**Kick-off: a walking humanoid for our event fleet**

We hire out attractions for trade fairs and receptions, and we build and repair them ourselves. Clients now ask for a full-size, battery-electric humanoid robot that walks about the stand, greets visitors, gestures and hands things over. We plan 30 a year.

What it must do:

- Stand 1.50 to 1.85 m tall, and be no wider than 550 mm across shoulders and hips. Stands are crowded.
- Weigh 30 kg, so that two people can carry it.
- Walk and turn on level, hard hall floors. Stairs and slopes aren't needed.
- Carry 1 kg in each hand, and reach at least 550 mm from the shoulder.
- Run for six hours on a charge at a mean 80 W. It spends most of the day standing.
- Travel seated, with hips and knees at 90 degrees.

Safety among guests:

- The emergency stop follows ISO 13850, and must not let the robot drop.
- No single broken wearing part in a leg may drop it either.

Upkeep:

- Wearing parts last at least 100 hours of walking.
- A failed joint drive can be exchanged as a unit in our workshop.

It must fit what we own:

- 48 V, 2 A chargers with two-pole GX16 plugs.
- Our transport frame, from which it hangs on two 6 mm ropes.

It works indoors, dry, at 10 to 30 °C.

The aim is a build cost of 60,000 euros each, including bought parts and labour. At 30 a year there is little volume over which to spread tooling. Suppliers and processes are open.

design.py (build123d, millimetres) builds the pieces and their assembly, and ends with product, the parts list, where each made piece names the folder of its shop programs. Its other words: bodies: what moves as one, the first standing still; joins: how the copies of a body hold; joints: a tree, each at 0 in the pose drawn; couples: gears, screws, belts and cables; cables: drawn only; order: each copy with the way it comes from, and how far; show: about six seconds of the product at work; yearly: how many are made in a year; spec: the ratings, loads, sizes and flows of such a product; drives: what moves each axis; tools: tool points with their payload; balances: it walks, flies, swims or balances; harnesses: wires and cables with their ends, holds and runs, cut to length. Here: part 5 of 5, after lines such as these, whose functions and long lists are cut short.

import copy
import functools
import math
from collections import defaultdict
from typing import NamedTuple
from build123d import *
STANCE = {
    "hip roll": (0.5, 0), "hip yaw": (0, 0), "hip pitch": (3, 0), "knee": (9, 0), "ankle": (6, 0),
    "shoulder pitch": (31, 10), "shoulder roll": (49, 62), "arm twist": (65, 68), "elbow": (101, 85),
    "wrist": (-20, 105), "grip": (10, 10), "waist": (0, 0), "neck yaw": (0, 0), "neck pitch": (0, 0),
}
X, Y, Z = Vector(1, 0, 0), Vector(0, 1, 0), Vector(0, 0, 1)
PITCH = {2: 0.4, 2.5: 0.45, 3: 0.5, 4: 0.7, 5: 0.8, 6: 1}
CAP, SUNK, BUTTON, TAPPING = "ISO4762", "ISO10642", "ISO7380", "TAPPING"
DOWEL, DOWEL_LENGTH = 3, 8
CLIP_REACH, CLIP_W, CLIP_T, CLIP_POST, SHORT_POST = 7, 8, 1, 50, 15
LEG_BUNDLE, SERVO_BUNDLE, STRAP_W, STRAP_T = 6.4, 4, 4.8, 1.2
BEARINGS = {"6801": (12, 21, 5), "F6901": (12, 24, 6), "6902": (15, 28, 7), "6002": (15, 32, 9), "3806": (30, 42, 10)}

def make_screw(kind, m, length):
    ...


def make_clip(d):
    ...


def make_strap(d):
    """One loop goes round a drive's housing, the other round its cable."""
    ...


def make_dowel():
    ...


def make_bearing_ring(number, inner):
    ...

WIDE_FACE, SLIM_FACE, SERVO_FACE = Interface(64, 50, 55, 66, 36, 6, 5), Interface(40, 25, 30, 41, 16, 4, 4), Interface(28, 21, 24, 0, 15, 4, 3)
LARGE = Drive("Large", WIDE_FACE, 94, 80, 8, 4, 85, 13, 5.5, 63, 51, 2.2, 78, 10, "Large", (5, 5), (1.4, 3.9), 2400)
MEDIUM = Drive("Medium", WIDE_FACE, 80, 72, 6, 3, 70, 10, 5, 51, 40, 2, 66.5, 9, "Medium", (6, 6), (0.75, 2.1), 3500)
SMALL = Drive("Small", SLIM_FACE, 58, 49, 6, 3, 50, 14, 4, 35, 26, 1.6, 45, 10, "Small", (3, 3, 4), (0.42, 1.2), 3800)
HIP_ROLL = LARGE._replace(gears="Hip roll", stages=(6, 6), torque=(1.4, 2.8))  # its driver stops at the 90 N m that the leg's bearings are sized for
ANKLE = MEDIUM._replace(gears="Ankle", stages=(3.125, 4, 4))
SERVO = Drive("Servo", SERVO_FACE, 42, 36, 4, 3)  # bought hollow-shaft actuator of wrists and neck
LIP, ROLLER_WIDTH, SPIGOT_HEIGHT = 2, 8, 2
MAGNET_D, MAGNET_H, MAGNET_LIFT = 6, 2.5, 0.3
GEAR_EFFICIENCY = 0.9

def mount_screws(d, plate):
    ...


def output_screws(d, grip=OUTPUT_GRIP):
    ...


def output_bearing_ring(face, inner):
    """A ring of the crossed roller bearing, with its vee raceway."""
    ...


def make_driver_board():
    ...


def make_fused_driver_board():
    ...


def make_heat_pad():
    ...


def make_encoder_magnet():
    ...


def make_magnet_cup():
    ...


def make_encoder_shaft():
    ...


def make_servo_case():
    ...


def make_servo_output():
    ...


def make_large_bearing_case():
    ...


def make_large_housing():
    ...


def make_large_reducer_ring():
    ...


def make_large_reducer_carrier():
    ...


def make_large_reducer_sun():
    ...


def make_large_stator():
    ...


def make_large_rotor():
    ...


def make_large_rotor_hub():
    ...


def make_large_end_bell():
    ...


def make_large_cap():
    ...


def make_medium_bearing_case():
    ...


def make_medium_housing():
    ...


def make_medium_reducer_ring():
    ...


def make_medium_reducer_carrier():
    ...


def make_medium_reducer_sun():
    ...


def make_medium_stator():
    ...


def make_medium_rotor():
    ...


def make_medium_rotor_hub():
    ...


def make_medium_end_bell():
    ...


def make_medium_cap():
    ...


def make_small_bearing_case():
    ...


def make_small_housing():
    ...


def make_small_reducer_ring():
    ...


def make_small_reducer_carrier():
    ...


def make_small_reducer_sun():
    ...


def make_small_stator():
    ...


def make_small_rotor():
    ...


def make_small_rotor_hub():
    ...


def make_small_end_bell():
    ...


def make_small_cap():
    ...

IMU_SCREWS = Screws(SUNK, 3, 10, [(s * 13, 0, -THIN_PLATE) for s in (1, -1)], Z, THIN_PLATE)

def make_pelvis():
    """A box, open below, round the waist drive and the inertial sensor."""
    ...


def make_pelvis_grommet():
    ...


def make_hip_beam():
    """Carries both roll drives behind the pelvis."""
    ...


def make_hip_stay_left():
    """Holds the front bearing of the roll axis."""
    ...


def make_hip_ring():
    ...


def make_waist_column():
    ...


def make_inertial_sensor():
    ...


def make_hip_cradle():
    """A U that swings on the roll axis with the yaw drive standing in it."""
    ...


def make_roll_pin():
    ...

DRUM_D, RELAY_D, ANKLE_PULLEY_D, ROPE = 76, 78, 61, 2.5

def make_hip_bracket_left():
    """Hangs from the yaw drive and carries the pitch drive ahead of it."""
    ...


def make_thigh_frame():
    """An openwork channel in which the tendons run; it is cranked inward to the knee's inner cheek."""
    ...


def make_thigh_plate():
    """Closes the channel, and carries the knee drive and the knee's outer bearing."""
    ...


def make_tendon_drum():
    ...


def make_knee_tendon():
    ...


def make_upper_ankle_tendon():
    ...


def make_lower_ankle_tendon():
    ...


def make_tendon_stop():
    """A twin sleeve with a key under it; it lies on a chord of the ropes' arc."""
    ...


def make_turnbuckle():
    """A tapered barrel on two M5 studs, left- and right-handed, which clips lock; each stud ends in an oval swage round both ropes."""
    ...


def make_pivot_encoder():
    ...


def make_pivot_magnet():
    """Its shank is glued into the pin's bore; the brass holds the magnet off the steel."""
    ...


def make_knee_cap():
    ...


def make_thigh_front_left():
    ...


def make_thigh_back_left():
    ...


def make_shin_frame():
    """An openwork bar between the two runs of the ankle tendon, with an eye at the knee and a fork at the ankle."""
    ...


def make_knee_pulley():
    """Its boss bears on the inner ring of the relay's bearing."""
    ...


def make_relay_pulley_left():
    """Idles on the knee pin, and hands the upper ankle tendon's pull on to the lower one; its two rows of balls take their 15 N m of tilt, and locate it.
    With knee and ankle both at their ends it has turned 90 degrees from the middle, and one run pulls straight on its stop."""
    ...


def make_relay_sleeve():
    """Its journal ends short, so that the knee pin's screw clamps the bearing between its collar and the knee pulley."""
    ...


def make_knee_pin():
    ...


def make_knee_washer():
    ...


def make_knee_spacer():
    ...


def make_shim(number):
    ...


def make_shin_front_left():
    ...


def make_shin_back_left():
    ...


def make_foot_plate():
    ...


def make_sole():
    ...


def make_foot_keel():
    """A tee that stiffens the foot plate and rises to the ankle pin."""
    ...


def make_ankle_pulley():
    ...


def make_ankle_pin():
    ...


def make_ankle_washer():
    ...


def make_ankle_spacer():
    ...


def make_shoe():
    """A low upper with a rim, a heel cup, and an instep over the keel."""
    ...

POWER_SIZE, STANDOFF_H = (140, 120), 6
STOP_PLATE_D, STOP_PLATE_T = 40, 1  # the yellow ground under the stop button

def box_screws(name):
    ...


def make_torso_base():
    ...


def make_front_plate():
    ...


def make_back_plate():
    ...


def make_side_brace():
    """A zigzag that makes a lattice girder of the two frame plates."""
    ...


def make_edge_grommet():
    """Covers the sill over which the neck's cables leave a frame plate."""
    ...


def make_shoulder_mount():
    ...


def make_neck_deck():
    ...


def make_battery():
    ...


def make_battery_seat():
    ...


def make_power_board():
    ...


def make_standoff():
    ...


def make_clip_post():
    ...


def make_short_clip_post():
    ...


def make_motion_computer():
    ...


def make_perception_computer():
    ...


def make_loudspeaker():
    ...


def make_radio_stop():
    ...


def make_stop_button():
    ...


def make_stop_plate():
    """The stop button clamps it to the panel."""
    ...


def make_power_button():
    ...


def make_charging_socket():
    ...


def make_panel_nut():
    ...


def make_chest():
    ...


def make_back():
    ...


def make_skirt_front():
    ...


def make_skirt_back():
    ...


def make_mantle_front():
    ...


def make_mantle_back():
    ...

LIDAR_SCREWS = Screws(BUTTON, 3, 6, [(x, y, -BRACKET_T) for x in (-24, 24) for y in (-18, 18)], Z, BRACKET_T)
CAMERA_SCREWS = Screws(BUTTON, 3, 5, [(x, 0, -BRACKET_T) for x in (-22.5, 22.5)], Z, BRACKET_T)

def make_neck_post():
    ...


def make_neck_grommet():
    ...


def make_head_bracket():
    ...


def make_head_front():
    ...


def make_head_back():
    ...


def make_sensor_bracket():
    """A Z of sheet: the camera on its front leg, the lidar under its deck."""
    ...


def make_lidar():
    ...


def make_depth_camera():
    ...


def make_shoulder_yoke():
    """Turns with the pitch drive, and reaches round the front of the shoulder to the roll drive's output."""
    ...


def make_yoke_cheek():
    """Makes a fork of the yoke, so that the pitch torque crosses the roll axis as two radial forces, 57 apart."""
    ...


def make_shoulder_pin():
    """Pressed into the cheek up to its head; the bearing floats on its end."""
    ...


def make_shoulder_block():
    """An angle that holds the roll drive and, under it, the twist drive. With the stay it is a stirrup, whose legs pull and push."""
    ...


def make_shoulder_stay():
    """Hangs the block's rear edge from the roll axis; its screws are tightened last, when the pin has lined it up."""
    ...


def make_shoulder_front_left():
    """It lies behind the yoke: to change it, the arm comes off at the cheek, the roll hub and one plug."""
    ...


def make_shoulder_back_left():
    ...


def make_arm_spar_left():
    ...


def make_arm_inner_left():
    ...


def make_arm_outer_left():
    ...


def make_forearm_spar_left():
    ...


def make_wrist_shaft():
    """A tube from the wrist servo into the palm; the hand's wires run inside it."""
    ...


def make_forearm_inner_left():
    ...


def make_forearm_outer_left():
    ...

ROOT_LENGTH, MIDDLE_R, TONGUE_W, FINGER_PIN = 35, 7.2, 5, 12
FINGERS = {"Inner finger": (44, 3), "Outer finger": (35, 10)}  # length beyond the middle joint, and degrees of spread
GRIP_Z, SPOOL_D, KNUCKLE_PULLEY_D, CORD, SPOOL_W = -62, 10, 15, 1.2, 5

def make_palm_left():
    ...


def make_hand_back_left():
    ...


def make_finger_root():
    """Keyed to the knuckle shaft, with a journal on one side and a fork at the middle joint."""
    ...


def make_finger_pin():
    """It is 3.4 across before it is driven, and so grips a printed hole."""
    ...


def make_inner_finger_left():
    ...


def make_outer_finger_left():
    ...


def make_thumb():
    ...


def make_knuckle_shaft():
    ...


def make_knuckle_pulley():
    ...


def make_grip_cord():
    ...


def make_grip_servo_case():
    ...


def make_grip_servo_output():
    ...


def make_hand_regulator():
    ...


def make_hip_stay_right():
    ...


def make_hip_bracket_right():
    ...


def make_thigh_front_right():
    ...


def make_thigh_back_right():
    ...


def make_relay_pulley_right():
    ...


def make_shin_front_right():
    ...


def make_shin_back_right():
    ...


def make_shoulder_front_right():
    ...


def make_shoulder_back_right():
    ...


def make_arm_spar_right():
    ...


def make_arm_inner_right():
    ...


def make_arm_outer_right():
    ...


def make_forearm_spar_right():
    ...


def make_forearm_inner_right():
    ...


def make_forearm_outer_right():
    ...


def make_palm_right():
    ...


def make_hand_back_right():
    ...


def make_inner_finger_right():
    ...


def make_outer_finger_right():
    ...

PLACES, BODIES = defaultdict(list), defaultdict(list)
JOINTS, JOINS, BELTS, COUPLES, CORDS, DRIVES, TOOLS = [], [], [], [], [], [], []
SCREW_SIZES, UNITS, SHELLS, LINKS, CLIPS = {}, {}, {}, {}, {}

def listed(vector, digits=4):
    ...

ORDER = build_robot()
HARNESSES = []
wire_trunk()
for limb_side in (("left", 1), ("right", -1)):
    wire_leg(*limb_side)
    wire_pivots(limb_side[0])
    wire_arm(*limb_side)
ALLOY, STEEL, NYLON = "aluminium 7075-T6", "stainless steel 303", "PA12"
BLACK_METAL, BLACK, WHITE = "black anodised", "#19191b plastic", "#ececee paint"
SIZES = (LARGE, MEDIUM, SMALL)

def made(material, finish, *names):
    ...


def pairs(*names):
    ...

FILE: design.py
def bought(what, material, finish, grams, screws=None, depth=0):
    entry = {"bought": what, "material": material, "finish": finish, "grams": grams}
    if screws:
        depth = depth or screws.length - screws.grip + 2
        entry["threads"] = [thread(False, screws.m, PITCH[screws.m], Vector(p) + screws.way * screws.grip, screws.way * depth) for p in screws.points]
    return entry


def thread(male, d, pitch, start, run):
    return {"male": male, "d": d, "pitch": pitch, "from": listed(start), "to": listed(start + run)}


def motor_units(d, stator_g, rotor_g):
    motor = f"frameless torque motor {d.stator} x {d.stack}, bore {d.rotor}, {d.torque[0]} N m, 48 V, with three linear Hall sensors and a thermistor"
    return {f"{d.name} stator": bought(motor, "laminated silicon steel, copper", "copper", stator_g),
            f"{d.name} rotor": bought(motor, "steel ring with neodymium magnets", "nickel", rotor_g)}


def reducer_units(d, ring_g, carrier_g, sun_g):
    rated, peak = (5 * math.ceil(t * d.ratio * GEAR_EFFICIENCY / 5) for t in d.torque)
    gears = f"{len(d.stages)}-stage planetary reducer set {d.ring:g} mm, {d.ratio} to 1, case-hardened, {rated} N m, {peak} at peak, hollow sun, flange output"
    return {f"{d.gears} reducer ring": bought(gears, "steel", "blackened steel", ring_g),
            f"{d.gears} reducer carrier": bought(gears, "steel", "blackened steel", carrier_g, output_screws(d), 9),
            f"{d.gears} reducer sun": bought(gears, "steel", "ground steel", sun_g)}


PANEL_THREAD = {"threads": [thread(True, 16, 1, Vector(), -9.5 * Z)]}
SERVO_NAME = "hollow-shaft servo actuator 42 x 45, strain wave 50 to 1, 48 V, CAN, 2.5 N m"
ROPE_NAME = f"prestretched steel wire rope {ROPE} mm, 8 x 19 Warrington, steel core, grade 2160, 4.8 kN, made up in pairs with swaged stops, studs and turnbuckles"
GRIP_NAME = "low-profile CAN servo 40 x 20 x 26, 7.4 V 3 A, 0.8 N m, 2.4 at stall, with its 10 mm metal drum"
PIECES = {
    **made(ALLOY, BLACK_METAL, "Pelvis", "Hip beam", "Hip ring", "Hip cradle", "Waist column", "Thigh frame", "Thigh plate", "Shin frame", "Foot plate",
           "Torso base", "Front plate", "Back plate", "Shoulder mount", "Neck deck", "Neck post", "Head bracket", "Shoulder yoke", "Shoulder block",
           "Side brace", "Yoke cheek", "Shoulder stay", "Knuckle pulley",
           "Wrist shaft", "Foot keel", "Tendon drum", "Knee pulley", "Ankle pulley", *pairs("Relay pulley", "Hip stay", "Hip bracket", "Arm spar", "Forearm spar"),
           *(f"{d.name} {part}" for d in SIZES for part in ("bearing case", "housing", "end bell"))),
    **made(ALLOY, "aluminium", "Relay sleeve", "Magnet cup", *(f"{d.name} rotor hub" for d in SIZES)),
    **made("alloy steel 42CrMo4", "blackened steel", "Roll pin", "Knee pin", "Ankle pin", "Shoulder pin"),  # from quenched and tempered bar
    **made(STEEL, "stainless steel", "Knee washer", "Knee spacer", "Ankle washer", "Ankle spacer", "Knuckle shaft", "Encoder shaft"),
    **made("aluminium 5052-H32", "aluminium", "Sensor bracket"),
    **made("rubber", "black rubber", "Sole"),
    **made("FR4", BLACK, "Driver board", "Fused driver board"),
    **made("FR4", "green", "Power board"),
    **made(NYLON, WHITE, "Chest", "Back", *pairs("Thigh front", "Thigh back", "Shin front", "Shin back", "Shoulder front", "Shoulder back",
                                                 "Arm inner", "Arm outer", "Forearm inner", "Forearm outer")),
    **made(NYLON, BLACK, "Mantle front", "Mantle back", "Skirt front", "Skirt back", "Head front", "Head back", "Knee cap", "Shoe", "Battery seat", "Thumb", "Finger root",
           *pairs("Palm", "Hand back", *FINGERS), *(f"{d.name} cap" for d in SIZES)),
    **motor_units(LARGE, 334, 120), **motor_units(MEDIUM, 193, 72), **motor_units(SMALL, 113, 49),

    **reducer_units(LARGE, 145, 190, 4.5), **reducer_units(HIP_ROLL, 145, 190, 4.5), **reducer_units(MEDIUM, 93, 150, 3.5), **reducer_units(ANKLE, 93, 165, 3.5),
    **reducer_units(SMALL, 58, 70, 4),
    **{f"{name} roller bearing {ring}": bought(f"crossed roller bearing {face.carrier} x {face.bearing} x {ROLLER_WIDTH}, sealed", "bearing steel", "ground steel", grams)
       for name, face, masses in (("Wide", WIDE_FACE, (46, 38)), ("Slim", SLIM_FACE, (29, 21))) for ring, grams in zip(("outer", "inner"), masses)},
    **{f"Bearing 6801 {ring}": {"bought": "BEARING 6801"} for ring in ("outer", "inner")},
    **{f"Bearing 3806 {ring}": bought("double-row angular contact ball bearing 3806 {} x {} x {}, sealed".format(*BEARINGS["3806"]), "bearing steel", "ground steel", grams)
       for ring, grams in (("outer", 22), ("inner", 14))},
    **{f"Bearing {number} {ring}": bought("full-complement ball bearing {} {} x {} x {}, sealed".format(number, *BEARINGS[number]), "bearing steel", "ground steel", grams)
       for number, masses in (("6002", (20, 11)), ("6902", (11, 7)), ("F6901", (8, 5))) for ring, grams in zip(("outer", "inner"), masses)},
    **{name: {"bought": f"{kind} {'' if kind == TAPPING else 'M'}{m}x{length}", "finish": "blackened steel"} for name, (kind, m, length) in SCREW_SIZES.items()},
    "Dowel": {"bought": f"ISO2338 {DOWEL}x{DOWEL_LENGTH}"},
    "Pivot encoder": bought("absolute magnetic kit encoder, 14 bits, PWM, 3.3 V 15 mA", "plastic", BLACK, 4),
    "Pivot magnet": bought("encoder magnet 4 x 2, magnetised across its diameter, in a brass carrier", "brass", "nickel", 2.5),
    "Finger pin": bought(f"slotted spring pin ISO 8752 {DOWEL} x {FINGER_PIN}, heavy duty, 6.32 kN", "spring steel", "oiled spring steel", 0.4) | {"flexible": True},
    **{f"Cable clip {d}": bought(f"narrow nylon P-clip for {d} mm, M3", "pa6", BLACK, 0.25) for d in (3, 4, 6)},
    **{f"{d.name} strap": bought(f"double-loop cable tie {STRAP_W} x 370, heat-stabilised for 105 C", "pa66", BLACK, grams) | {"flexible": True}
       for d, grams in ((LARGE, 2.2), (MEDIUM, 1.9), (SERVO, 1))},
    "Neck grommet": bought("silicone sleeve grommet 9 x 8", "silicone", "black rubber", 0.2),
    "Edge grommet": bought("adhesive-lined rubber grommet strip for 3 mm panels", "rubber", "black rubber", 1),
    "Pelvis grommet": bought("rubber grommet for a 16 mm hole in 3 mm", "rubber", "black rubber", 1),
    "Encoder magnet": bought(f"neodymium disc N35SH {MAGNET_D} x {MAGNET_H}, magnetised across its diameter", "neodymium", "nickel", 0.53),
    "Heat pad": bought("self-adhesive thermal gap pad 24 x 10 x 3, 6 W/mK", "silicone", "grey plastic", 2),  # drawn as squeezed
    "Knee shim": bought("shim ring DIN 988, 15 x 21", "steel", "steel", 0.7),
    "Ankle shim": bought("shim ring DIN 988, 12 x 18", "steel", "steel", 0.6),
    "Knee tendon": bought(ROPE_NAME, "steel wire rope", "steel", 22),
    "Upper ankle tendon": bought(ROPE_NAME, "steel wire rope", "steel", 16),
    "Lower ankle tendon": bought(ROPE_NAME, "steel wire rope", "blackened steel", 22),
    "Grip cord": bought(f"braided UHMWPE cord {CORD} mm, 2.5 kN", "cord", "white", 0.1),
    "Tendon stop": bought(ROPE_NAME, "stainless steel", "steel", 2.8),
    "Turnbuckle": bought(ROPE_NAME, "stainless steel", "steel", 11.5),
    "Servo case": bought(SERVO_NAME, "aluminium", BLACK_METAL, 205, mount_screws(SERVO, 8), 8),
    "Servo output": bought(SERVO_NAME, "steel", "steel", 33, output_screws(SERVO), 9),
    "Grip servo case": bought(GRIP_NAME, "aluminium", BLACK_METAL, 55),
    "Grip servo output": bought(GRIP_NAME, "steel", "steel", 5),
    "Hand regulator": bought("potted DC-DC converter 48 V to 7.4 V 3 A, CAN looped through", "plastic", BLACK, 13),
    "Inertial sensor": bought("inertial sensor module, 6 axes, CAN, 9 to 60 V 0.5 W", "aluminium", BLACK_METAL, 18, IMU_SCREWS),
    "Battery": bought("lithium-ion battery 13S3P 18650, 48 V 10.5 Ah 30 A, 50 A at peak, with protection board and thermistor", "cells in a plastic case", "blue plastic", 2200),
    "Motion computer": bought("real-time ARM computer in a case, 12 V 8 W", "aluminium", "aluminium", 170, box_screws("Motion computer")),
    "Perception computer": bought("GPU computer in a finned case, 12 V 20 W", "aluminium", "aluminium", 380, box_screws("Perception computer")),
    "Loudspeaker": bought("enclosed loudspeaker 4 ohm 3 W", "plastic", BLACK, 25, box_screws("Loudspeaker")),
    "Radio stop": bought("radio stop receiver with relay contact, 12 V 0.5 W", "plastic", "grey plastic", 25, box_screws("Radio stop")),
    "Lidar": bought("dome lidar 65 x 65 x 62, 360 degrees, 12 V 6.5 W", "aluminium", BLACK_METAL, 265, LIDAR_SCREWS),
    "Depth camera": bought("stereo depth camera 90 x 25 x 25, USB 5 V 2 W", "aluminium", BLACK_METAL, 72, CAMERA_SCREWS),
    "Stop button": bought("short-body mushroom stop switch for a 16 mm hole, latching, NC, 60 V 1 A", "pa6", "red plastic", 16) | PANEL_THREAD,
    "Stop plate": bought(f"yellow background plate {STOP_PLATE_D} x {STOP_PLATE_T} for a 16 mm stop switch", "plastic", "yellow plastic", 1.3),
    "Power button": bought("latching push switch 16 mm, 60 V 3 A", "stainless steel", "steel", 14) | PANEL_THREAD,
    "Charging socket": bought("GX16 panel socket, 2 poles, 5 A", "zinc", "nickel", 10) | PANEL_THREAD,
    "Panel nut": bought("panel nut M16 x 1", "brass", "nickel", 3) | {"threads": [thread(False, 16, 1, Vector(), 3 * Z)]},
    **{name: bought(f"hexagon standoff M3 x {length}, male and female", "brass", "nickel", grams)
       | {"threads": [thread(True, 3, 0.5, Vector(), -5 * Z), thread(False, 3, 0.5, length * Z, -5 * Z)]}
       for name, length, grams in (("Standoff", STANDOFF_H, 1.5), ("Short clip post", SHORT_POST, 3.3), ("Clip post", CLIP_POST, 11))},
}


def gesture(seconds, **angles):
    move = {}
    for joint, drawn in STANCE.items():
        goal = angles.get(joint.replace(" ", "_"), drawn)
        goal = goal if isinstance(goal, tuple) else (goal, goal)
        for k, prefix in enumerate(("",) if joint.startswith(("waist", "neck")) else ("left ", "right ")):
            move[prefix + joint] = goal[k] - drawn[k]
    return {"move": move, "seconds": seconds}


SHOW = [
    gesture(0.7, shoulder_pitch=30, shoulder_roll=80, arm_twist=80, elbow=50, neck_yaw=30, wrist=60),
    gesture(0.7, shoulder_pitch=30, shoulder_roll=65, arm_twist=80, elbow=120, neck_yaw=-30, wrist=60),
    gesture(1.1, shoulder_pitch=(-25, 40), shoulder_roll=14, arm_twist=0, elbow=(35, 80), wrist=0, grip=60, waist=10,
            hip_pitch=(55, 0), knee=(85, 0), ankle=(25, 0), hip_roll=(6, 0), hip_yaw=(12, 0)),
    gesture(0.6, shoulder_pitch=5, shoulder_roll=14, arm_twist=0, elbow=50, wrist=0, grip=60, hip_pitch=0, knee=0, ankle=0, hip_roll=0),
    gesture(0.7, shoulder_pitch=(40, -25), shoulder_roll=14, arm_twist=0, elbow=(80, 35), wrist=0, grip=60, waist=-10,
            hip_pitch=(0, 55), knee=(0, 85), ankle=(0, 25), hip_roll=(0, 6), hip_yaw=(0, 12)),
    gesture(1.0, shoulder_pitch=(0, 50), shoulder_roll=12, arm_twist=0, elbow=(15, 40), wrist=0, grip=0, waist=30, neck_yaw=15, neck_pitch=18),
    gesture(0.5, shoulder_pitch=(0, 42), shoulder_roll=12, arm_twist=0, elbow=(15, 55), wrist=0, grip=(0, 70), waist=30, neck_yaw=15),
    gesture(1.2),
]


def copies(name, piece):
    return [place * piece for place in PLACES[name]]


if __name__ == "__main__":
    assembly = Compound(children=[
        *copies("Pelvis", make_pelvis()),  # Pelvis
        *copies("Pelvis grommet", make_pelvis_grommet()),  # Pelvis grommet
        *copies("Medium housing", make_medium_housing()),  # Medium housing
        *copies("Medium stator", make_medium_stator()),  # Medium stator
        *copies("Medium end bell", make_medium_end_bell()),  # Medium end bell
        *copies("Bearing 6801 outer", make_bearing_ring("6801", inner=False)),  # Bearing 6801 outer
        *copies("Bearing 6801 inner", make_bearing_ring("6801", inner=True)),  # Bearing 6801 inner
        *copies("Cap screw M2.5x6", make_screw(CAP, 2.5, 6)),  # Cap screw M2.5x6
        *copies("Medium rotor hub", make_medium_rotor_hub()),  # Medium rotor hub
        *copies("Medium rotor", make_medium_rotor()),  # Medium rotor
        *copies("Encoder magnet", make_encoder_magnet()),  # Encoder magnet
        *copies("Magnet cup", make_magnet_cup()),  # Magnet cup
        *copies("Encoder shaft", make_encoder_shaft()),  # Encoder shaft
        *copies("Medium bearing case", make_medium_bearing_case()),  # Medium bearing case
        *copies("Dowel", make_dowel()),  # Dowel
        *copies("Wide roller bearing outer", output_bearing_ring(WIDE_FACE, inner=False)),  # Wide roller bearing outer
        *copies("Wide roller bearing inner", output_bearing_ring(WIDE_FACE, inner=True)),  # Wide roller bearing inner
        *copies("Medium reducer ring", make_medium_reducer_ring()),  # Medium reducer ring
        *copies("Medium reducer carrier", make_medium_reducer_carrier()),  # Medium reducer carrier
        *copies("Medium reducer sun", make_medium_reducer_sun()),  # Medium reducer sun
        *copies("Cap screw M2.5x12", make_screw(CAP, 2.5, 12)),  # Cap screw M2.5x12
        *copies("Heat pad", make_heat_pad()),  # Heat pad
        *copies("Driver board", make_driver_board()),  # Driver board
        *copies("Fused driver board", make_fused_driver_board()),  # Fused driver board
        *copies("Cap screw M2x6", make_screw(CAP, 2, 6)),  # Cap screw M2x6
        *copies("Medium cap", make_medium_cap()),  # Medium cap
        *copies("Cap screw M2x8", make_screw(CAP, 2, 8)),  # Cap screw M2x8
        *copies("Countersunk screw M3x10", make_screw(SUNK, 3, 10)),  # Countersunk screw M3x10
        *copies("Inertial sensor", make_inertial_sensor()),  # Inertial sensor
        *copies("Hip beam", make_hip_beam()),  # Hip beam
        *copies("Cap screw M5x16", make_screw(CAP, 5, 16)),  # Cap screw M5x16
        *copies("Cable clip 4", make_clip(4)),  # Cable clip 4
        *copies("Button screw M3x6", make_screw(BUTTON, 3, 6)),  # Button screw M3x6
        *copies("Large housing", make_large_housing()),  # Large housing
        *copies("Large stator", make_large_stator()),  # Large stator
        *copies("Large end bell", make_large_end_bell()),  # Large end bell
        *copies("Large rotor hub", make_large_rotor_hub()),  # Large rotor hub
        *copies("Large rotor", make_large_rotor()),  # Large rotor
        *copies("Large bearing case", make_large_bearing_case()),  # Large bearing case
        *copies("Hip roll reducer ring", make_large_reducer_ring()),  # Hip roll reducer ring
        *copies("Hip roll reducer carrier", make_large_reducer_carrier()),  # Hip roll reducer carrier
        *copies("Hip roll reducer sun", make_large_reducer_sun()),  # Hip roll reducer sun
        *copies("Cap screw M3x12", make_screw(CAP, 3, 12)),  # Cap screw M3x12
        *copies("Large cap", make_large_cap()),  # Large cap
        *copies("Countersunk screw M4x12", make_screw(SUNK, 4, 12)),  # Countersunk screw M4x12
        *copies("Hip cradle", make_hip_cradle()),  # Hip cradle
        *copies("Cap screw M5x12", make_screw(CAP, 5, 12)),  # Cap screw M5x12
        *copies("Roll pin", make_roll_pin()),  # Roll pin
        *copies("Hip stay left", make_hip_stay_left()),  # Hip stay left
        *copies("Bearing 6902 outer", make_bearing_ring("6902", inner=False)),  # Bearing 6902 outer
        *copies("Bearing 6902 inner", make_bearing_ring("6902", inner=True)),  # Bearing 6902 inner
        *copies("Hip ring", make_hip_ring()),  # Hip ring
        *copies("Button screw M3x8", make_screw(BUTTON, 3, 8)),  # Button screw M3x8
        *copies("Hip bracket left", make_hip_bracket_left()),  # Hip bracket left
        *copies("Cap screw M5x20", make_screw(CAP, 5, 20)),  # Cap screw M5x20
        *copies("Countersunk screw M4x16", make_screw(SUNK, 4, 16)),  # Countersunk screw M4x16
        *copies("Clip post", make_clip_post()),  # Clip post
        *copies("Short clip post", make_short_clip_post()),  # Short clip post
        *copies("Cable clip 3", make_clip(3)),  # Cable clip 3
        *copies("Cable clip 6", make_clip(6)),  # Cable clip 6
        *copies("Large reducer ring", make_large_reducer_ring()),  # Large reducer ring
        *copies("Large reducer carrier", make_large_reducer_carrier()),  # Large reducer carrier
        *copies("Large reducer sun", make_large_reducer_sun()),  # Large reducer sun
        *copies("Thigh frame", make_thigh_frame()),  # Thigh frame
        *copies("Ankle reducer ring", make_medium_reducer_ring()),  # Ankle reducer ring
        *copies("Ankle reducer carrier", make_medium_reducer_carrier()),  # Ankle reducer carrier
        *copies("Ankle reducer sun", make_medium_reducer_sun()),  # Ankle reducer sun
        *copies("Tendon drum", make_tendon_drum()),  # Tendon drum
        *copies("Foot plate", make_foot_plate()),  # Foot plate
        *copies("Foot keel", make_foot_keel()),  # Foot keel
        *copies("Countersunk screw M4x10", make_screw(SUNK, 4, 10)),  # Countersunk screw M4x10
        *copies("Ankle pulley", make_ankle_pulley()),  # Ankle pulley
        *copies("Shoe", make_shoe()),  # Shoe
        *copies("Countersunk screw M3x8", make_screw(SUNK, 3, 8)),  # Countersunk screw M3x8
        *copies("Sole", make_sole()),  # Sole
        *copies("Shin frame", make_shin_frame()),  # Shin frame
        *copies("Knee pulley", make_knee_pulley()),  # Knee pulley
        *copies("Bearing F6901 outer", make_bearing_ring("F6901", inner=False)),  # Bearing F6901 outer
        *copies("Bearing F6901 inner", make_bearing_ring("F6901", inner=True)),  # Bearing F6901 inner
        *copies("Ankle spacer", make_ankle_spacer()),  # Ankle spacer
        *copies("Ankle shim", make_shim("F6901")),  # Ankle shim
        *copies("Ankle pin", make_ankle_pin()),  # Ankle pin
        *copies("Ankle washer", make_ankle_washer()),  # Ankle washer
        *copies("Countersunk screw M5x12", make_screw(SUNK, 5, 12)),  # Countersunk screw M5x12
        *copies("Knee shim", make_shim("6002")),  # Knee shim
        *copies("Knee spacer", make_knee_spacer()),  # Knee spacer
        *copies("Bearing 6002 outer", make_bearing_ring("6002", inner=False)),  # Bearing 6002 outer
        *copies("Bearing 6002 inner", make_bearing_ring("6002", inner=True)),  # Bearing 6002 inner
        *copies("Knee pin", make_knee_pin()),  # Knee pin
        *copies("Relay pulley left", make_relay_pulley_left()),  # Relay pulley left
        *copies("Bearing 3806 outer", make_bearing_ring("3806", inner=False)),  # Bearing 3806 outer
        *copies("Bearing 3806 inner", make_bearing_ring("3806", inner=True)),  # Bearing 3806 inner
        *copies("Relay sleeve", make_relay_sleeve()),  # Relay sleeve
        *copies("Thigh plate", make_thigh_plate()),  # Thigh plate
        *copies("Large strap", make_strap(LARGE)),  # Large strap
        *copies("Medium strap", make_strap(MEDIUM)),  # Medium strap
        *copies("Knee washer", make_knee_washer()),  # Knee washer
        *copies("Pivot magnet", make_pivot_magnet()),  # Pivot magnet
        *copies("Pivot encoder", make_pivot_encoder()),  # Pivot encoder
        *copies("Knee tendon", make_knee_tendon()),  # Knee tendon
        *copies("Tendon stop", make_tendon_stop()),  # Tendon stop
        *copies("Turnbuckle", make_turnbuckle()),  # Turnbuckle
        *copies("Lower ankle tendon", make_lower_ankle_tendon()),  # Lower ankle tendon
        *copies("Upper ankle tendon", make_upper_ankle_tendon()),  # Upper ankle tendon
        *copies("Hip stay right", make_hip_stay_right()),  # Hip stay right
        *copies("Hip bracket right", make_hip_bracket_right()),  # Hip bracket right
        *copies("Relay pulley right", make_relay_pulley_right()),  # Relay pulley right
        *copies("Waist column", make_waist_column()),  # Waist column
        *copies("Torso base", make_torso_base()),  # Torso base
        *copies("Cap screw M4x12", make_screw(CAP, 4, 12)),  # Cap screw M4x12
        *copies("Front plate", make_front_plate()),  # Front plate
        *copies("Edge grommet", make_edge_grommet()),  # Edge grommet
        *copies("Motion computer", make_motion_computer()),  # Motion computer
        *copies("Perception computer", make_perception_computer()),  # Perception computer
        *copies("Loudspeaker", make_loudspeaker()),  # Loudspeaker
        *copies("Back plate", make_back_plate()),  # Back plate
        *copies("Radio stop", make_radio_stop()),  # Radio stop
        *copies("Standoff", make_standoff()),  # Standoff
        *copies("Power board", make_power_board()),  # Power board
        *copies("Button screw M3x5", make_screw(BUTTON, 3, 5)),  # Button screw M3x5
        *copies("Button screw M4x10", make_screw(BUTTON, 4, 10)),  # Button screw M4x10
        *copies("Shoulder mount", make_shoulder_mount()),  # Shoulder mount
        *copies("Countersunk screw M3x14", make_screw(SUNK, 3, 14)),  # Countersunk screw M3x14
        *copies("Neck deck", make_neck_deck()),  # Neck deck
        *copies("Servo case", make_servo_case()),  # Servo case
        *copies("Servo output", make_servo_output()),  # Servo output
        *copies("Battery", make_battery()),  # Battery
        *copies("Battery seat", make_battery_seat()),  # Battery seat
        *copies("Tapping screw 2.9x13", make_screw(TAPPING, 2.9, 13)),  # Tapping screw 2.9x13
        *copies("Side brace", make_side_brace()),  # Side brace
        *copies("Neck post", make_neck_post()),  # Neck post
        *copies("Neck grommet", make_neck_grommet()),  # Neck grommet
        *copies("Cap screw M3x20", make_screw(CAP, 3, 20)),  # Cap screw M3x20
        *copies("Servo strap", make_strap(SERVO)),  # Servo strap
        *copies("Head bracket", make_head_bracket()),  # Head bracket
        *copies("Head back", make_head_back()),  # Head back
        *copies("Button screw M3x10", make_screw(BUTTON, 3, 10)),  # Button screw M3x10
        *copies("Sensor bracket", make_sensor_bracket()),  # Sensor bracket
        *copies("Depth camera", make_depth_camera()),  # Depth camera
        *copies("Lidar", make_lidar()),  # Lidar
        *copies("Tapping screw 2.9x9.5", make_screw(TAPPING, 2.9, 9.5)),  # Tapping screw 2.9x9.5
        *copies("Shoulder yoke", make_shoulder_yoke()),  # Shoulder yoke
        *copies("Shoulder block", make_shoulder_block()),  # Shoulder block
        *copies("Small housing", make_small_housing()),  # Small housing
        *copies("Small stator", make_small_stator()),  # Small stator
        *copies("Small end bell", make_small_end_bell()),  # Small end bell
        *copies("Small rotor hub", make_small_rotor_hub()),  # Small rotor hub
        *copies("Small rotor", make_small_rotor()),  # Small rotor
        *copies("Small bearing case", make_small_bearing_case()),  # Small bearing case
        *copies("Slim roller bearing outer", output_bearing_ring(SLIM_FACE, inner=False)),  # Slim roller bearing outer
        *copies("Slim roller bearing inner", output_bearing_ring(SLIM_FACE, inner=True)),  # Slim roller bearing inner
        *copies("Small reducer ring", make_small_reducer_ring()),  # Small reducer ring
        *copies("Small reducer carrier", make_small_reducer_carrier()),  # Small reducer carrier
        *copies("Small reducer sun", make_small_reducer_sun()),  # Small reducer sun
        *copies("Small cap", make_small_cap()),  # Small cap
        *copies("Shoulder front left", make_shoulder_front_left()),  # Shoulder front left
        *copies("Shoulder stay", make_shoulder_stay()),  # Shoulder stay
        *copies("Arm spar left", make_arm_spar_left()),  # Arm spar left
        *copies("Cap screw M4x20", make_screw(CAP, 4, 20)),  # Cap screw M4x20
        *copies("Forearm spar left", make_forearm_spar_left()),  # Forearm spar left
        *copies("Wrist shaft", make_wrist_shaft()),  # Wrist shaft
        *copies("Palm left", make_palm_left()),  # Palm left
        *copies("Hand regulator", make_hand_regulator()),  # Hand regulator
        *copies("Grip servo case", make_grip_servo_case()),  # Grip servo case
        *copies("Grip servo output", make_grip_servo_output()),  # Grip servo output
        *copies("Knuckle shaft", make_knuckle_shaft()),  # Knuckle shaft
        *copies("Knuckle pulley", make_knuckle_pulley()),  # Knuckle pulley
        *copies("Finger root", make_finger_root()),  # Finger root
        *copies("Inner finger left", make_inner_finger_left()),  # Inner finger left
        *copies("Finger pin", make_finger_pin()),  # Finger pin
        *copies("Inner finger right", make_inner_finger_right()),  # Inner finger right
        *copies("Outer finger left", make_outer_finger_left()),  # Outer finger left
        *copies("Outer finger right", make_outer_finger_right()),  # Outer finger right
        *copies("Grip cord", make_grip_cord()),  # Grip cord
        *copies("Thumb", make_thumb()),  # Thumb
        *copies("Shoulder front right", make_shoulder_front_right()),  # Shoulder front right
        *copies("Arm spar right", make_arm_spar_right()),  # Arm spar right
        *copies("Forearm spar right", make_forearm_spar_right()),  # Forearm spar right
        *copies("Palm right", make_palm_right()),  # Palm right
        *copies("Thigh back left", make_thigh_back_left()),  # Thigh back left
        *copies("Thigh front left", make_thigh_front_left()),  # Thigh front left
        *copies("Shin back left", make_shin_back_left()),  # Shin back left
        *copies("Shin front left", make_shin_front_left()),  # Shin front left
        *copies("Tapping screw 2.2x9.5", make_screw(TAPPING, 2.2, 9.5)),  # Tapping screw 2.2x9.5
        *copies("Knee cap", make_knee_cap()),  # Knee cap
        *copies("Button screw M3x16", make_screw(BUTTON, 3, 16)),  # Button screw M3x16
        *copies("Shoulder back left", make_shoulder_back_left()),  # Shoulder back left
        *copies("Yoke cheek", make_yoke_cheek()),  # Yoke cheek
        *copies("Shoulder pin", make_shoulder_pin()),  # Shoulder pin
        *copies("Button screw M3x12", make_screw(BUTTON, 3, 12)),  # Button screw M3x12
        *copies("Arm outer left", make_arm_outer_left()),  # Arm outer left
        *copies("Arm inner left", make_arm_inner_left()),  # Arm inner left
        *copies("Forearm outer left", make_forearm_outer_left()),  # Forearm outer left
        *copies("Forearm inner left", make_forearm_inner_left()),  # Forearm inner left
        *copies("Hand back left", make_hand_back_left()),  # Hand back left
        *copies("Thigh back right", make_thigh_back_right()),  # Thigh back right
        *copies("Thigh front right", make_thigh_front_right()),  # Thigh front right
        *copies("Shin back right", make_shin_back_right()),  # Shin back right
        *copies("Shin front right", make_shin_front_right()),  # Shin front right
        *copies("Shoulder back right", make_shoulder_back_right()),  # Shoulder back right
        *copies("Arm outer right", make_arm_outer_right()),  # Arm outer right
        *copies("Arm inner right", make_arm_inner_right()),  # Arm inner right
        *copies("Forearm outer right", make_forearm_outer_right()),  # Forearm outer right
        *copies("Forearm inner right", make_forearm_inner_right()),  # Forearm inner right
        *copies("Hand back right", make_hand_back_right()),  # Hand back right
        *copies("Head front", make_head_front()),  # Head front
        *copies("Mantle front", make_mantle_front()),  # Mantle front
        *copies("Mantle back", make_mantle_back()),  # Mantle back
        *copies("Skirt front", make_skirt_front()),  # Skirt front
        *copies("Skirt back", make_skirt_back()),  # Skirt back
        *copies("Chest", make_chest()),  # Chest
        *copies("Back", make_back()),  # Back
        *copies("Stop plate", make_stop_plate()),  # Stop plate
        *copies("Power button", make_power_button()),  # Power button
        *copies("Panel nut", make_panel_nut()),  # Panel nut
        *copies("Stop button", make_stop_button()),  # Stop button
        *copies("Charging socket", make_charging_socket()),  # Charging socket
    ])

product = {
    "name": "Tendon-driven full-size humanoid robot",
    "yearly": 30,
    "pieces": PIECES,
    "bodies": dict(BODIES),
    # Bearing rings are pressed in with retaining compound, and screws in metal have threadlocker.
    "joins": JOINS,
    "joints": JOINTS,
    "couples": BELTS + COUPLES,
    "cables": CORDS,
    # On one leg the hip roll drive bears 41 N m, or 44 with both hands loaded, and is rated 45.
    "drives": DRIVES,
    "tools": TOOLS,
    "balances": True,
    "harnesses": HARNESSES,
    "order": ORDER,
    "show": SHOW,
    "spec": {"grams": 30000, "size": [None, None, 1665], "volts": 48, "watts": 80, "run_hours": 6},
}
